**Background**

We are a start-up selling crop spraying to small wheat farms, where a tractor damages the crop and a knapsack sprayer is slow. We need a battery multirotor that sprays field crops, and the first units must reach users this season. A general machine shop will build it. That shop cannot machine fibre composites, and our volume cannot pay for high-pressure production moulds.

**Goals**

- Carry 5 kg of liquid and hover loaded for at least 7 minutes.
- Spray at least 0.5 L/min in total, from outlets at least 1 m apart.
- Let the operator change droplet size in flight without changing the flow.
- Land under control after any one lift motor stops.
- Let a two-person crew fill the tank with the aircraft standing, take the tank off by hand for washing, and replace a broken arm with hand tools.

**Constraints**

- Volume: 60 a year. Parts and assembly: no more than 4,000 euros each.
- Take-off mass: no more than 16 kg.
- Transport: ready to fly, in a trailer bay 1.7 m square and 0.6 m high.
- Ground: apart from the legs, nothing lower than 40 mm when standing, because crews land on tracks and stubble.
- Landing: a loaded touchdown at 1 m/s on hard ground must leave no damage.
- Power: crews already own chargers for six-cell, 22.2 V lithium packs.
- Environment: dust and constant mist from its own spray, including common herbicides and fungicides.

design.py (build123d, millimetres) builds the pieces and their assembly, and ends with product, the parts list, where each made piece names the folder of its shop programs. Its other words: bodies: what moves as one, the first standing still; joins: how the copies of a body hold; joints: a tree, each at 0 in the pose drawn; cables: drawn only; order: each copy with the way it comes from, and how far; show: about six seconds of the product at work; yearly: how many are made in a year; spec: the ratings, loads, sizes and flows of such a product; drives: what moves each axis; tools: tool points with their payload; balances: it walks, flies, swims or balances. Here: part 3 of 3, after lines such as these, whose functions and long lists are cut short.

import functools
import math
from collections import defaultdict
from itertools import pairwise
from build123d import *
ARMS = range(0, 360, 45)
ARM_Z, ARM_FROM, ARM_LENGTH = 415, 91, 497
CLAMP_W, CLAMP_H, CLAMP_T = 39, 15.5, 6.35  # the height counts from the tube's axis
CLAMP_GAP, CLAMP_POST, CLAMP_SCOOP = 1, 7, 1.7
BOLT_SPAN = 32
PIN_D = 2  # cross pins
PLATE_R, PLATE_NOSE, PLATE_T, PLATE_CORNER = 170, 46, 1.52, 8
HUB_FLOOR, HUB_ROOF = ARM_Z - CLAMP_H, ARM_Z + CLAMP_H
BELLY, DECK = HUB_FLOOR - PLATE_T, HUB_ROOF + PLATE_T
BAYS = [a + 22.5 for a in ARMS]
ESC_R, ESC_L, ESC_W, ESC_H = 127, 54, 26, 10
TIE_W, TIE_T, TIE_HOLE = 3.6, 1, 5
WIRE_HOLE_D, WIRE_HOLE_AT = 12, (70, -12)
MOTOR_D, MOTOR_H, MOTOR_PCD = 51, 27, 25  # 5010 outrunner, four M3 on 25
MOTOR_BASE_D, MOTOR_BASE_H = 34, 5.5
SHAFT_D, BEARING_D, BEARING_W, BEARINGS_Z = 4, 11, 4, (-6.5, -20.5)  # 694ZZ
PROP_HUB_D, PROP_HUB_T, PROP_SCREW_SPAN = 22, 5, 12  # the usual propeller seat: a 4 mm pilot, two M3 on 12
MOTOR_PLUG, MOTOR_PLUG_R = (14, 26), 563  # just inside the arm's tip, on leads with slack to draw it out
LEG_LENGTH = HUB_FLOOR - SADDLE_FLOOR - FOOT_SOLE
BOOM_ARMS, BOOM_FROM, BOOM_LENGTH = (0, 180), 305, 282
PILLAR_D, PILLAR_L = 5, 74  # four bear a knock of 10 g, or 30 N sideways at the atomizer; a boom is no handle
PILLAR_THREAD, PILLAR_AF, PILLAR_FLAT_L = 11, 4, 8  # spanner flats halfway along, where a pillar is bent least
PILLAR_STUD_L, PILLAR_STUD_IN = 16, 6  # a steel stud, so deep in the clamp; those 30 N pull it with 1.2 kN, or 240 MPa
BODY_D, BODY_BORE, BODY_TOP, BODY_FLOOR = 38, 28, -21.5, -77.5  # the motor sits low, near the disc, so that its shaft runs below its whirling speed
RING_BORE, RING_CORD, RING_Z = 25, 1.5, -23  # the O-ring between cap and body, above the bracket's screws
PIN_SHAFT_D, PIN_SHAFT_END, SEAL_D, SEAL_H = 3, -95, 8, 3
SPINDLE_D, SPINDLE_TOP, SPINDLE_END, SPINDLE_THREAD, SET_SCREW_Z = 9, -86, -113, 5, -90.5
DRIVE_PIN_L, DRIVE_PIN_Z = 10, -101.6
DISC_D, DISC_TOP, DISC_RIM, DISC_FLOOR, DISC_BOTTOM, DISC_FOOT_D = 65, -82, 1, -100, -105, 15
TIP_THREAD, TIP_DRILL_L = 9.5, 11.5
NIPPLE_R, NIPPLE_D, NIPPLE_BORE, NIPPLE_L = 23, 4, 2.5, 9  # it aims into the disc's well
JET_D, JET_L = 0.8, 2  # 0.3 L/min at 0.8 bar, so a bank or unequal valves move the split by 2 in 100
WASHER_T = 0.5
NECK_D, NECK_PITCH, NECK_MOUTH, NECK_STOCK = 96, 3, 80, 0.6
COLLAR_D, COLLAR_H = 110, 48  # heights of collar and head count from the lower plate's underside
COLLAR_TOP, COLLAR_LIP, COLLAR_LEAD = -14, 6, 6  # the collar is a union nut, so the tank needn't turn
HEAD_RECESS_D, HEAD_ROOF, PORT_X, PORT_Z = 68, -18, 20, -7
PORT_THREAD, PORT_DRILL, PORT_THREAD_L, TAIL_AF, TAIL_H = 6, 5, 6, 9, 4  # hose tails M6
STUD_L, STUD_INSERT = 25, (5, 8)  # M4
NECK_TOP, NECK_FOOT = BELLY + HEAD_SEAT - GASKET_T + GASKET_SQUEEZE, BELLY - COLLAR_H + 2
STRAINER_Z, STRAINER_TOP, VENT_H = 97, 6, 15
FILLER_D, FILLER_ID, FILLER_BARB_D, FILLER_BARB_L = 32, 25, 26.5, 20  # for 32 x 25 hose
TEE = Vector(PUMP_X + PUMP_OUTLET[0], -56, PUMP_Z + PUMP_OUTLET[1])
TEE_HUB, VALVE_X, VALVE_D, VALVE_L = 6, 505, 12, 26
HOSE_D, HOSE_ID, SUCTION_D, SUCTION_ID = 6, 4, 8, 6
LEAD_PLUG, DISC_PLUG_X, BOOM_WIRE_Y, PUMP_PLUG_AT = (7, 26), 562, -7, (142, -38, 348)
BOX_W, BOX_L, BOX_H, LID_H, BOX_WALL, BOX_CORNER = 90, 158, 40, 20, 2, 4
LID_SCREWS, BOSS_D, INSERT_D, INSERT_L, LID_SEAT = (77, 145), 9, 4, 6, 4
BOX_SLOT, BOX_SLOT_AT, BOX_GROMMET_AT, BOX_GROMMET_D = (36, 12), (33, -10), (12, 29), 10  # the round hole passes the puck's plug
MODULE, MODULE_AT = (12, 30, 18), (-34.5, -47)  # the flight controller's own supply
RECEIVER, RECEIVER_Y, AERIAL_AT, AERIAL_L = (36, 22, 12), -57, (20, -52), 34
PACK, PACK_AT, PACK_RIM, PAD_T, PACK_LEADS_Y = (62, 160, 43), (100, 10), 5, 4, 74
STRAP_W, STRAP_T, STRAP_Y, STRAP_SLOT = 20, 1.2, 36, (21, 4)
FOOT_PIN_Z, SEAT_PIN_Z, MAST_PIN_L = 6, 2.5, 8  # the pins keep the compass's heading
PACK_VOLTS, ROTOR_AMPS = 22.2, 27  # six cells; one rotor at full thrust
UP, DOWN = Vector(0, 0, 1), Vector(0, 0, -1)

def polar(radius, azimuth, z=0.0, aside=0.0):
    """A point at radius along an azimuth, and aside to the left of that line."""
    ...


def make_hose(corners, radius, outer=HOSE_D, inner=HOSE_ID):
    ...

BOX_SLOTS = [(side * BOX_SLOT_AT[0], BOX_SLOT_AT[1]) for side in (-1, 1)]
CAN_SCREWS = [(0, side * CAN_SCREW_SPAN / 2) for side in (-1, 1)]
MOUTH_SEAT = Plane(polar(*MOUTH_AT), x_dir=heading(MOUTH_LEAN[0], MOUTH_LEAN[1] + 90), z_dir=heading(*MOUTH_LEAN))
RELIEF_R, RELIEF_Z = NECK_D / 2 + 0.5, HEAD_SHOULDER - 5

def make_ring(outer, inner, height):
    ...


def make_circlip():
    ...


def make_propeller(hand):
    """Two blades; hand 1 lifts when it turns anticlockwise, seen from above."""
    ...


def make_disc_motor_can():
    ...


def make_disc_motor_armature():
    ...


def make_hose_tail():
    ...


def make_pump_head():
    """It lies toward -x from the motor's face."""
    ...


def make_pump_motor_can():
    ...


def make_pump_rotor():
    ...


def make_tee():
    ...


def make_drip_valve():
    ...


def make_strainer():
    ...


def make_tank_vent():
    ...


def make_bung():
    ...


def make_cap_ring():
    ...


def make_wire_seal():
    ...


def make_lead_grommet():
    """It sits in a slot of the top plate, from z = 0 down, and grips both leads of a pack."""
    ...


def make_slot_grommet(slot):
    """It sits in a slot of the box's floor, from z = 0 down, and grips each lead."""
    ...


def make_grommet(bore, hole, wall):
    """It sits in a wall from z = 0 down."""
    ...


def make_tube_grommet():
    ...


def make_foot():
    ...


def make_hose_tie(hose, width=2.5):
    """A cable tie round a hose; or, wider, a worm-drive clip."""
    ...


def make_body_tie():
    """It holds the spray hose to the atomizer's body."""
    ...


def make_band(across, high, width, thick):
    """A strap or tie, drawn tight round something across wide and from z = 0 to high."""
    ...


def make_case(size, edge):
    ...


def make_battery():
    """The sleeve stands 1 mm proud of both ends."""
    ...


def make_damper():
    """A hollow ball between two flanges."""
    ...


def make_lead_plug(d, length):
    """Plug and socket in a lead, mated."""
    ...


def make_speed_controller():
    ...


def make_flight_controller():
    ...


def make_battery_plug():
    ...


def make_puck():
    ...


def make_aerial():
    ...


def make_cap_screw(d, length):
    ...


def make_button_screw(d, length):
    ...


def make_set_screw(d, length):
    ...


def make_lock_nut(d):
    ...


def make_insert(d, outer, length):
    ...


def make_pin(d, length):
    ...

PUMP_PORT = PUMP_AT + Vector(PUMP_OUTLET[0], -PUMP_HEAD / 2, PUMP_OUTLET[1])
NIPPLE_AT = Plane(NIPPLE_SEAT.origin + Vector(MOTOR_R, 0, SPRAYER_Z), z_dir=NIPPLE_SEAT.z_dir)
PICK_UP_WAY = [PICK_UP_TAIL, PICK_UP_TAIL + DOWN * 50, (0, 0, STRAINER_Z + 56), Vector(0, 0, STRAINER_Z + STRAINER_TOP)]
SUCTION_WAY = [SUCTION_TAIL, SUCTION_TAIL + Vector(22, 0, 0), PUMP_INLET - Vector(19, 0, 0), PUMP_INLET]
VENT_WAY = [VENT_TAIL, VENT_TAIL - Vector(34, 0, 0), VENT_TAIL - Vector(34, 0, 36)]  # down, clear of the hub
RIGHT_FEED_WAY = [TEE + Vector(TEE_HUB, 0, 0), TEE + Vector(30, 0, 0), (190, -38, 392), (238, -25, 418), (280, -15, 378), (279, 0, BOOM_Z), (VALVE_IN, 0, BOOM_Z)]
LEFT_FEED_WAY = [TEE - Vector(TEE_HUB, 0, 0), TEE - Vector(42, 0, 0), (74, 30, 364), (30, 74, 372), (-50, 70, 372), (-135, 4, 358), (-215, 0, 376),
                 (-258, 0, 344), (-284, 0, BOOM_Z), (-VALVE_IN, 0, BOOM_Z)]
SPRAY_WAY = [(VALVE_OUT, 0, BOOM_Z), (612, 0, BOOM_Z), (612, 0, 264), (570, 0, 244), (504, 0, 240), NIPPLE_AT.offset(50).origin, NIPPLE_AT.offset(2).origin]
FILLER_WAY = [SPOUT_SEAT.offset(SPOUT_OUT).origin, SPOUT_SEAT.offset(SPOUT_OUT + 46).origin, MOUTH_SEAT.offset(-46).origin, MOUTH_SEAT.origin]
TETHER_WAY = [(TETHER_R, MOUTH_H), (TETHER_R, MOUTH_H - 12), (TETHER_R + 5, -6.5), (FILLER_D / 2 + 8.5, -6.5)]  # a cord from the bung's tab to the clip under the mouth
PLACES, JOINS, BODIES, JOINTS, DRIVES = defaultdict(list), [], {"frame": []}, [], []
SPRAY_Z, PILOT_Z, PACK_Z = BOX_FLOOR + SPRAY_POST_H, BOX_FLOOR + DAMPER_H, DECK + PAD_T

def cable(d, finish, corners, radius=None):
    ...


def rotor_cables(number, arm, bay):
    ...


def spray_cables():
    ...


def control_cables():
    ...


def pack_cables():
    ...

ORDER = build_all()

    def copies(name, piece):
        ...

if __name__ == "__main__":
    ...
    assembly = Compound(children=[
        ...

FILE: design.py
        *copies("Motor bearing inner ring", make_ring(6, SHAFT_D, BEARING_W)),  # Motor bearing inner ring
        *copies("Motor circlip", make_circlip()),  # Motor circlip
        *copies("Propeller CCW", make_propeller(1)),  # Propeller CCW
        *copies("Propeller CW", make_propeller(-1)),  # Propeller CW
        *copies("Disc motor can", make_disc_motor_can()),  # Disc motor can
        *copies("Disc motor armature", make_disc_motor_armature()),  # Disc motor armature
        *copies("Shaft seal", make_ring(SEAL_D + 0.3, PIN_SHAFT_D - 0.3, SEAL_H)),  # Shaft seal
        *copies("Sealing washer", make_ring(5, 2.6, WASHER_T)),  # Sealing washer
        *copies("Cap O-ring", make_cap_ring()),  # Cap O-ring
        *copies("Wire seal", make_wire_seal()),  # Wire seal
        *copies("Pump head", make_pump_head()),  # Pump head
        *copies("Pump motor can", make_pump_motor_can()),  # Pump motor can
        *copies("Pump rotor", make_pump_rotor()),  # Pump rotor
        *copies("Tee", make_tee()),  # Tee
        *copies("Drip-stop valve", make_drip_valve()),  # Drip-stop valve
        *copies("Strainer", make_strainer()),  # Strainer
        *copies("Pick-up hose", make_hose(PICK_UP_WAY, 200, SUCTION_D, SUCTION_ID)),  # Pick-up hose
        *copies("Vent hose", make_hose(VENT_WAY, 22, SUCTION_D, SUCTION_ID)),  # Vent hose
        *copies("Hose tail", make_hose_tail()),  # Hose tail
        *copies("Tank vent", make_tank_vent()),  # Tank vent
        *copies("Filler bung", make_bung()),  # Filler bung
        *copies("Filler hose", make_hose(FILLER_WAY, 60, FILLER_D, FILLER_ID)),  # Filler hose
        *copies("Suction hose", make_hose(SUCTION_WAY, 30, SUCTION_D, SUCTION_ID)),  # Suction hose
        *copies("Delivery hose", make_hose([PUMP_PORT, TEE + Vector(0, TEE_HUB, 0)], 20)),  # Delivery hose
        *copies("Right feed hose", make_hose(RIGHT_FEED_WAY, 34)),  # Right feed hose
        *copies("Left feed hose", make_hose(LEFT_FEED_WAY, 28)),  # Left feed hose
        *copies("Spray hose", make_hose(SPRAY_WAY, 24)),  # Spray hose
        *copies("Hose tie 6", make_hose_tie(HOSE_D)),  # Hose tie 6
        *copies("Hose tie 8", make_hose_tie(SUCTION_D)),  # Hose tie 8
        *copies("Hose clip", make_hose_tie(FILLER_D, 9)),  # Hose clip
        *copies("Body tie", make_body_tie()),  # Body tie
        *copies("Box grommet", make_grommet(2.6, BOX_GROMMET_D, BOX_WALL)),  # Box grommet
        *copies("Left slot grommet", make_slot_grommet(BOX_SLOTS[0])),  # Left slot grommet
        *copies("Right slot grommet", make_slot_grommet(BOX_SLOTS[1])),  # Right slot grommet
        *copies("Wire grommet", make_grommet(9, WIRE_HOLE_D, PLATE_T)),  # Wire grommet
        *copies("Lead grommet", make_lead_grommet()),  # Lead grommet
        *copies("Tube grommet", make_tube_grommet()),  # Tube grommet
        *copies("Foot", make_foot()),  # Foot
        *copies("Speed controller", make_speed_controller()),  # Speed controller
        *copies("Controller tie", make_band(ESC_W, ESC_H + PLATE_T, TIE_W, TIE_T)),  # Controller tie
        *copies("Flight controller", make_flight_controller()),  # Flight controller
        *copies("Damper", make_damper()),  # Damper
        *copies("Power module", make_case(MODULE, 1.5)),  # Power module
        *copies("Receiver", make_case(RECEIVER, 1.5)),  # Receiver
        *copies("Aerial", make_aerial()),  # Aerial
        *copies("Satellite puck", make_puck()),  # Satellite puck
        *copies("Battery", make_battery()),  # Battery
        *copies("Battery strap", make_band(PACK[0], PACK_Z + PACK[2] - HUB_ROOF, STRAP_W, STRAP_T)),  # Battery strap
        *copies("Battery plug", make_battery_plug()),  # Battery plug
        *copies("Motor plug", make_lead_plug(*MOTOR_PLUG)),  # Motor plug
        *copies("Lead plug", make_lead_plug(*LEAD_PLUG)),  # Lead plug
        *copies("Insert M3", make_insert(3, INSERT_D, INSERT_L)),  # Insert M3
        *copies("Insert M4", make_insert(4, *STUD_INSERT)),  # Insert M4
        *copies("Drive pin", make_pin(PIN_D, DRIVE_PIN_L)),  # Drive pin
        *copies("Mast pin", make_pin(PIN_D, MAST_PIN_L)),  # Mast pin
        *copies("Set screw M3x3", make_set_screw(3, 3)),  # Set screw M3x3
        *copies("Stud M3x16", make_set_screw(3, PILLAR_STUD_L)),  # Stud M3x16
        *copies("Stud M4x25", make_set_screw(4, STUD_L)),  # Stud M4x25
        *copies("Bolt M3x40", make_cap_screw(3, 40)),  # Bolt M3x40
        *copies("Bolt M3x35", make_cap_screw(3, 35)),  # Bolt M3x35
        *copies("Screw M3x8", make_cap_screw(3, 8)),  # Screw M3x8
        *copies("Screw M3x10", make_cap_screw(3, 10)),  # Screw M3x10
        *copies("Screw M3x12", make_cap_screw(3, 12)),  # Screw M3x12
        *copies("Screw M3x14", make_cap_screw(3, 14)),  # Screw M3x14
        *copies("Screw M3x22", make_cap_screw(3, 22)),  # Screw M3x22
        *copies("Screw M2.5x10", make_cap_screw(2.5, 10)),  # Screw M2.5x10
        *copies("Button screw M3x8", make_button_screw(3, 8)),  # Button screw M3x8
        *copies("Button screw M4x8", make_button_screw(4, 8)),  # Button screw M4x8
        *copies("Button screw M2.5x10", make_button_screw(2.5, 10)),  # Button screw M2.5x10
        *copies("Lock nut M3", make_lock_nut(3)),  # Lock nut M3
        *copies("Lock nut M4", make_lock_nut(4)),  # Lock nut M4
    ])


def made(name, material, finish, **more):
    return {name: {"folder": name.lower().replace(" ", "_"), "material": material, "finish": finish, **more}}


def bought(name, sold_as, finish, material, grams, **more):
    return {name: {"bought": sold_as, "finish": finish, "material": material, "grams": grams, **more}}


def thread(d, pitch, x, y, z_from, z_to, male=False):
    return {"male": male, "d": d, "pitch": pitch, "from": [x, y, z_from], "to": [x, y, z_to]}


AL, STRONG_AL, SHEET_AL, POM, STAINLESS = "aluminium 6061-T6", "aluminium 7075-T6", "aluminium 5052-H32", "acetal (POM)", "stainless steel 303"
TUBE_BLACK, CLAMP_RED = "#2a2b2f anodised aluminium", "#b0432f anodised aluminium"
HOSE_TAN, TANK_RED, CARBON = "#b39c74 plastic", "#b5201f plastic", "#2a2b2f plastic"
LIFT_MOTOR = "brushless outrunner motor 5010, 360 rpm/V, 22.2 V 600 W, with N42SH magnets, 0.2 mm electrical steel laminations and two 694ZZ ball bearings"

DISC_MOTOR = "DC motor 385, 12 V 22 W, 14000 rpm at 0.01 N m, 3 mm shaft with a short flat"
PUMP = "diaphragm pump with motor, 12 V 10 W, self-priming, FKM diaphragm, 1 L/min open and 0.6 L/min at 1.1 bar, with a bypass that opens at 2 bar"
PORT_STUB = thread(PORT_THREAD, 1, 0, 0, 0, -PORT_THREAD_L, male=True)

product = {
    "name": "Eight-rotor crop sprayer with two spinning-disc atomizers",
    "yearly": 60,
    "pieces": {
        **made("Lower plate", STRONG_AL, "#2b2a20 anodised aluminium"),
        **made("Top plate", STRONG_AL, "#2b2a20 anodised aluminium"),
        **made("Clamp half", AL, CLAMP_RED),
        **made("Clamp base", AL, CLAMP_RED, threads=[{**thread(3, 0.5, x, CLAMP_H, 0, 0), "to": [x, CLAMP_GAP / 2, 0]} for x in (-BOLT_SPAN / 2, BOLT_SPAN / 2)]),
        **made("Root cap", AL, CLAMP_RED),
        **made("Root base", AL, CLAMP_RED),
        **made("Hub spacer", AL, CLAMP_RED),
        **made("Motor plate", AL, "#6f6650 anodised aluminium"),
        **made("Propeller cap", AL, TUBE_BLACK),
        **made("Leg saddle", AL, "aluminium"),
        **made("Leg cheek", AL, "aluminium"),
        **made("Pillar", STRONG_AL, "aluminium", threads=[thread(3, 0.5, 0, 0, 0, PILLAR_THREAD), thread(3, 0.5, 0, 0, PILLAR_L, PILLAR_L - PILLAR_THREAD)]),
        **made("Mast foot", AL, TUBE_BLACK),
        **made("Mast", "stainless steel 316", "blackened steel"),
        **made("Puck seat", AL, TUBE_BLACK),
        **made("Atomizer bracket", SHEET_AL, "aluminium"),
        **made("Atomizer body", AL, "#c8402f anodised aluminium"),
        **made("Atomizer cap", POM, "black plastic"),
        **made("Spindle", STAINLESS, "stainless steel", threads=[thread(SPINDLE_THREAD, 0.8, 0, 0, SPINDLE_END, DISC_BOTTOM - 1.5, male=True)]),
        **made("Disc", AL, "#3b463c anodised aluminium"),
        **made("Tip nut", AL, "#8f2422 anodised aluminium", threads=[thread(SPINDLE_THREAD, 0.8, 0, 0, 0, -TIP_THREAD)]),
        **made("Nipple", STAINLESS, "stainless steel"),
        **made("Tank", "HDPE", TANK_RED, threads=[thread(NECK_D, NECK_PITCH, 0, 0, NECK_TOP, NECK_FOOT + 3, male=True)]),
        **made("Tank head", POM, "black plastic"),
        **made("Tank collar", POM, "black plastic", threads=[thread(NECK_D, NECK_PITCH, 0, 0, COLLAR_LEAD - COLLAR_H, RELIEF_Z)]),
        **made("Neck gasket", "foam", "black rubber"),  # closed-cell polyethylene
        **made("Filler spout", "HDPE", "#b9b18c plastic"),
        **made("Filler mouth", "HDPE", "#e9e5cf plastic"),
        **made("Pump pad", "rubber EPDM", "black rubber"),
        **made("Electronics box", "PA12", "#e4e3dd paint"),
        **made("Box lid", "PA12", "#e4e3dd paint"),
        **made("Lid gasket", "foam", "black rubber"),  # closed-cell
        **made("Battery pad", "rubber EPDM", "black rubber"),
        **made("Power board", "FR4", "green plastic"),
        **made("Spray board", "FR4", "green plastic"),
        **bought("Arm tube", f"carbon fibre tube 25 x 23, roll-wrapped, {ARM_LENGTH} long", CARBON, "carbon fibre", 58),
        **bought("Leg tube", f"carbon fibre tube 25 x 23, roll-wrapped, {LEG_LENGTH:.0f} long", CARBON, "carbon fibre", 45),
        **bought("Boom tube", f"carbon fibre tube 25 x 23, roll-wrapped, {BOOM_LENGTH} long", CARBON, "carbon fibre", 33),
        **bought("Motor stator", LIFT_MOTOR, "#2c2c2c paint", "steel", 58, threads=[thread(3, 0.5, p.X, p.Y, 0, -MOTOR_BASE_H) for p in (polar(MOTOR_PCD / 2, a) for a in ARMS[1::2])]),
        **bought("Motor winding", LIFT_MOTOR, "copper", "copper", 34),
        **bought("Motor bell", LIFT_MOTOR, "#3a3b36 paint", "steel", 62, threads=[thread(3, 0.5, side * PROP_SCREW_SPAN / 2, 0, -MOTOR_H, 4.5 - MOTOR_H) for side in (-1, 1)]),
        **bought("Motor bearing outer ring", LIFT_MOTOR, "steel", "steel", 1.3),
        **bought("Motor bearing inner ring", LIFT_MOTOR, "steel", "steel", 0.4),
        **bought("Motor circlip", LIFT_MOTOR, "blackened steel", "steel", 0.1),
        **bought("Propeller CCW", "carbon propeller 400 x 140 mm, anticlockwise", "#1f2220 plastic", "carbon fibre", 27),
        **bought("Propeller CW", "carbon propeller 400 x 140 mm, clockwise", "#1f2220 plastic", "carbon fibre", 27),
        **bought("Disc motor can", DISC_MOTOR, "zinc steel", "steel", 48, threads=[thread(2.5, 0.45, x, y, BODY_FLOOR, BODY_FLOOR + 4) for x, y in CAN_SCREWS]),
        **bought("Disc motor armature", DISC_MOTOR, "copper", "steel", 27),
        **bought("Shaft seal", "radial shaft seal 3 x 8 x 3, FKM", "black rubber", "rubber FKM", 0.3),
        **bought("Sealing washer", "nylon sealing washer 2.6 x 5 x 0.5", "white plastic", "PA6", 0.01),
        **bought("Cap O-ring", f"ORING {RING_BORE}x{RING_CORD}", "black rubber", "rubber FKM", 0.3),
        **bought("Wire seal", "silicone seal for two 1.5 mm wires in a 5 mm bore", "black rubber", "silicone", 0.15),
        **bought("Pump head", PUMP, "black plastic", "PP", 32),
        **bought("Pump motor can", PUMP, "#2d64ad paint", "steel", 62),
        **bought("Pump rotor", PUMP, "copper", "steel", 40),
        **bought("Tee", "barbed tee for 4 mm hose", "black plastic", POM, 2),
        **bought("Drip-stop valve", "in-line check valve for 4 mm hose, opens at 0.2 bar", "black plastic", POM, 4),
        **bought("Strainer", "weighted suction strainer, 50 mesh, with a barb for 6 mm hose", "stainless steel", "stainless steel 316", 15),
        **bought("Pick-up hose", "soft polyurethane hose 8 x 6, 275 long", HOSE_TAN, "TPU", 7, tube=SUCTION_D),
        **bought("Vent hose", "polyurethane hose 8 x 6, 61 long", "black plastic", "TPU", 1.6, tube=SUCTION_D),
        **bought("Hose tail", "hose tail M6 for 6 mm hose, with an FKM seal", "stainless steel", "stainless steel 316", 4, threads=[PORT_STUB]),
        **bought("Tank vent", "float vent M6 with an FKM seal: passes air both ways, shuts on liquid", "white plastic", "PP", 2, threads=[PORT_STUB]),
        **bought("Filler bung", "nitrile bung for a 37 mm mouth, with a pull tab and a tether", "#efe9d2 plastic", "rubber NBR", 7),
        **bought("Filler hose", "spiral-reinforced nitrile filler hose 32 x 25, bends to a radius of 50, 145 long", "#33321f rubber", "rubber NBR", 52, tube=FILLER_D),
        **bought("Suction hose", "polyurethane hose 8 x 6, 72 long", HOSE_TAN, "TPU", 1.9, tube=SUCTION_D),
        **bought("Delivery hose", "polyurethane hose 6 x 4, 10 bar, 32 long", HOSE_TAN, "TPU", 0.6, tube=HOSE_D),
        **bought("Right feed hose", "polyurethane hose 6 x 4, 10 bar, 445 long", HOSE_TAN, "TPU", 8.4, tube=HOSE_D),
        **bought("Left feed hose", "polyurethane hose 6 x 4, 10 bar, 745 long", HOSE_TAN, "TPU", 14, tube=HOSE_D),
        **bought("Spray hose", "polyurethane hose 6 x 4, 10 bar, 325 long", HOSE_TAN, "TPU", 6, tube=HOSE_D),
        **bought("Hose tie 6", "cable tie 2.5 mm, on 6 mm hose", "black plastic", "PA6", 0.1, flexible=True),
        **bought("Hose tie 8", "cable tie 2.5 mm, on 8 mm hose", "black plastic", "PA6", 0.1, flexible=True),
        **bought("Hose clip", "worm-drive hose clip 25 to 40, 9 wide", "stainless steel", "stainless steel 304", 10),
        **bought("Body tie", "cable tie 2.5 mm, 160 long", "#6b5a48 plastic", "PA6", 0.3, flexible=True),
        **bought("Box grommet", "split sealing grommet for 3 mm cable, 10 mm hole, 2 mm wall", "black rubber", "rubber EPDM", 0.6),
        **bought("Left slot grommet", "split sealing grommet for a 36 x 12 slot, 2 mm wall, pierced for eight leads", "black rubber", "rubber EPDM", 2.5),
        **bought("Right slot grommet", "split sealing grommet for a 36 x 12 slot, 2 mm wall, pierced for ten leads", "black rubber", "rubber EPDM", 2.5),
        **bought("Wire grommet", "rubber grommet 9 x 12 x 1.5", "black rubber", "rubber EPDM", 0.4),
        **bought("Lead grommet", "split oval cord-grip grommet for two 5 mm leads, 26 x 13 slot, 1.5 mm wall", "black rubber", "rubber EPDM", 2.5),
        **bought("Tube grommet", "rubber edge grommet for 23 mm bore", "#5c4a30 rubber", "rubber EPDM", 1.3),
        **bought("Foot", "rubber ferrule for 25 mm tube, with a 12 mm cushion sole under a steel washer", "#a39a82 rubber", "rubber EPDM", 14),
        **bought("Speed controller", "brushless speed controller 40 A, 22.2 V, sleeved", "#1e2630 plastic", "FR4", 27),
        **bought("Controller tie", "cable tie 3.6 mm", "black plastic", "PA6", 0.4, flexible=True),
        **bought("Flight controller", "flight controller 5 V 2 W with gyroscopes, accelerometers and barometer, 12 outputs", "#303236 plastic", "ABS", 45),
        **bought("Damper", "hollow silicone damper ball 12 x 12, 40 Shore A, 0.35 N/mm, with adhesive ends", "#3d79c4 rubber", "silicone", 0.4),
        **bought("Power module", "power module for a flight controller, 22.2 V in, 5.3 V 3 A out, with pack-voltage sensing, potted", "black plastic", "FR4", 12),
        **bought("Receiver", "radio receiver 2.4 GHz, 5 V 0.3 W, with failsafe", "black plastic", "ABS", 12),
        **bought("Aerial", "whip aerial 2.4 GHz", "black plastic", "PA6", 2),
        **bought("Satellite puck", "satellite receiver and compass, 5 V 0.4 W", "#2f2d28 plastic", "ABS", 32),
        **bought("Battery", "lithium polymer battery pack 6S, 22.2 V 8 Ah, 25 C, with its own protection board, 150 A fuse and thermistor", "#9b9da0 plastic", "lithium polymer", 1000),
        **bought("Battery strap", "hook-and-loop strap 20 mm", "#55575a fabric", "fabric", 5, flexible=True),
        **bought("Battery plug", "EC5 anti-spark connector, plug and socket with 5 mm brass contacts, 120 A", "#e89a3c plastic", "PA6", 15),
        **bought("Motor plug", "MT60 three-pole connector, plug and socket with 3.5 mm brass contacts, 60 A", "yellow plastic", "PA6", 7),
        **bought("Lead plug", "sealed two-pole connector, plug and socket with brass contacts, 5 A", "black plastic", "PA6", 2),
        "Insert M3": {"bought": "INSERT M3x6"},
        "Insert M4": {"bought": "INSERT M4x8"},
        "Drive pin": {"bought": "ISO2338 2x10", "finish": "stainless steel"},
        "Mast pin": {"bought": "ISO2338 2x8", "finish": "stainless steel"},
        "Set screw M3x3": {"bought": "ISO4026 M3x3", "finish": "stainless steel"},
        **{f"Stud {size}": {"bought": f"ISO4026 {size}", "finish": "stainless steel"} for size in ("M3x16", "M4x25")},
        **{f"Bolt {size}": {"bought": f"ISO4762 {size}", "finish": "stainless steel"} for size in ("M3x35", "M3x40")},
        **{f"Screw {size}": {"bought": f"ISO4762 {size}", "finish": "stainless steel"} for size in ("M3x8", "M3x10", "M3x12", "M3x14", "M3x22", "M2.5x10")},
        **{f"Button screw {size}": {"bought": f"ISO7380 {size}", "finish": "stainless steel"} for size in ("M2.5x10", "M3x8", "M4x8")},
        **{f"Lock nut {size}": {"bought": f"ISO10511 {size}", "finish": "stainless steel"} for size in ("M3", "M4")},
    },
    "bodies": BODIES,
    "joins": JOINS,
    "joints": JOINTS,
    "drives": DRIVES,
    "tools": [{"on": "Tank-1", "at": [0, 0, 215], "payload_kg": 5}],  # the rated load; the tank holds 5.2 kg of water
    "balances": True,
    # Rails: 22.2 V, 220 A at full thrust and 80 A in a loaded hover, from two packs in parallel, each through its own fuse, plug and 10 AWG leads to the power board.
    #        A guarded, latching switch on the hand radio stops every motor, and pulling both plugs cuts all drives; the flight controller stops the pump and lands when the radio link is lost or the packs run low.
    #        5.3 V 0.6 A, from the power module, which has a 2 A fuse and a pair of leads of its own on the power board: no fault of the sprayer reaches it.
    #        22.2 V 2.7 A, 6.1 A at the peak on low packs, from the power board through a 10 A fuse, 18 AWG leads and an XT30 plug to the spray board.
    #        12 V, from one 4 A step-down converter for each spray motor, which limits its current and is followed by a 3.5 A fuse.
    # Lift motors, 27 A and 34 N each: a 40 A speed controller each, on two leads from the power board; three phase leads through the arm to a plug in its tip, a signal lead to the flight controller.
    # Disc motors, 1.8 A and 3.3 A at the peak: 0.3 L/min takes 0.008 N m at full speed, and seal and air 0.002. Pump, 0.85 A and 2.6 A.
    #        Each has a low-side switch on the spray board, and two leads with a sealed plug near the motor.
    # Flight controller: 5.3 V, ground and pack voltage from the power module; one three-core lead to the spray board, with ground and the two spray signals.
    # Receiver and satellite puck: 5 V, ground and data from the flight controller, by three cores and by one sheathed lead; the aerial on a coaxial lead.
    "cables": [*(c for n, (a, b) in enumerate(zip(ARMS, BAYS), 1) for c in rotor_cables(n, a, b)), *spray_cables(), *control_cables(), *pack_cables(),
               cable(1.2, "white fabric", [MOUTH_SEAT.from_local_coords((x, 0, z)) for x, z in TETHER_WAY], 14)],
    "order": ORDER,
    "show": [{"move": {f"rotor {n}": 720 for n in range(1, 9)}, "seconds": 1.5},
             {"move": {**{f"rotor {n}": 2160 for n in range(1, 9)}, "left disc": 1440, "right disc": 1440}, "seconds": 1.5, "steady": True},
             {"move": {**{f"rotor {n}": 5040 for n in range(1, 9)}, "left disc": 5400, "right disc": 5400, "pump": 1800}, "seconds": 3, "steady": True}],
    "spec": {"grams": 8400,
             "volts": PACK_VOLTS,
             "loads": [{"in": "Tank-1", "bar": 0.1}],  # it is vented, and bears only the head of its liquid
             "flows": [{"of": "water", "bar": 2, "in": [0, 0, STRAINER_Z + 2], "out": list(NIPPLE_AT.offset(JET_L / 2 - NIPPLE_L).origin.rotate(Axis.Z, a)), "bore": JET_D} for a in BOOM_ARMS]
             + [{"of": "air", "bar": 0.01, "in": [-PORT_X, 0, BELLY + HEAD_ROOF - VENT_H + 1], "out": list(VENT_WAY[-1] + UP * 2), "bore": 3}]},
}
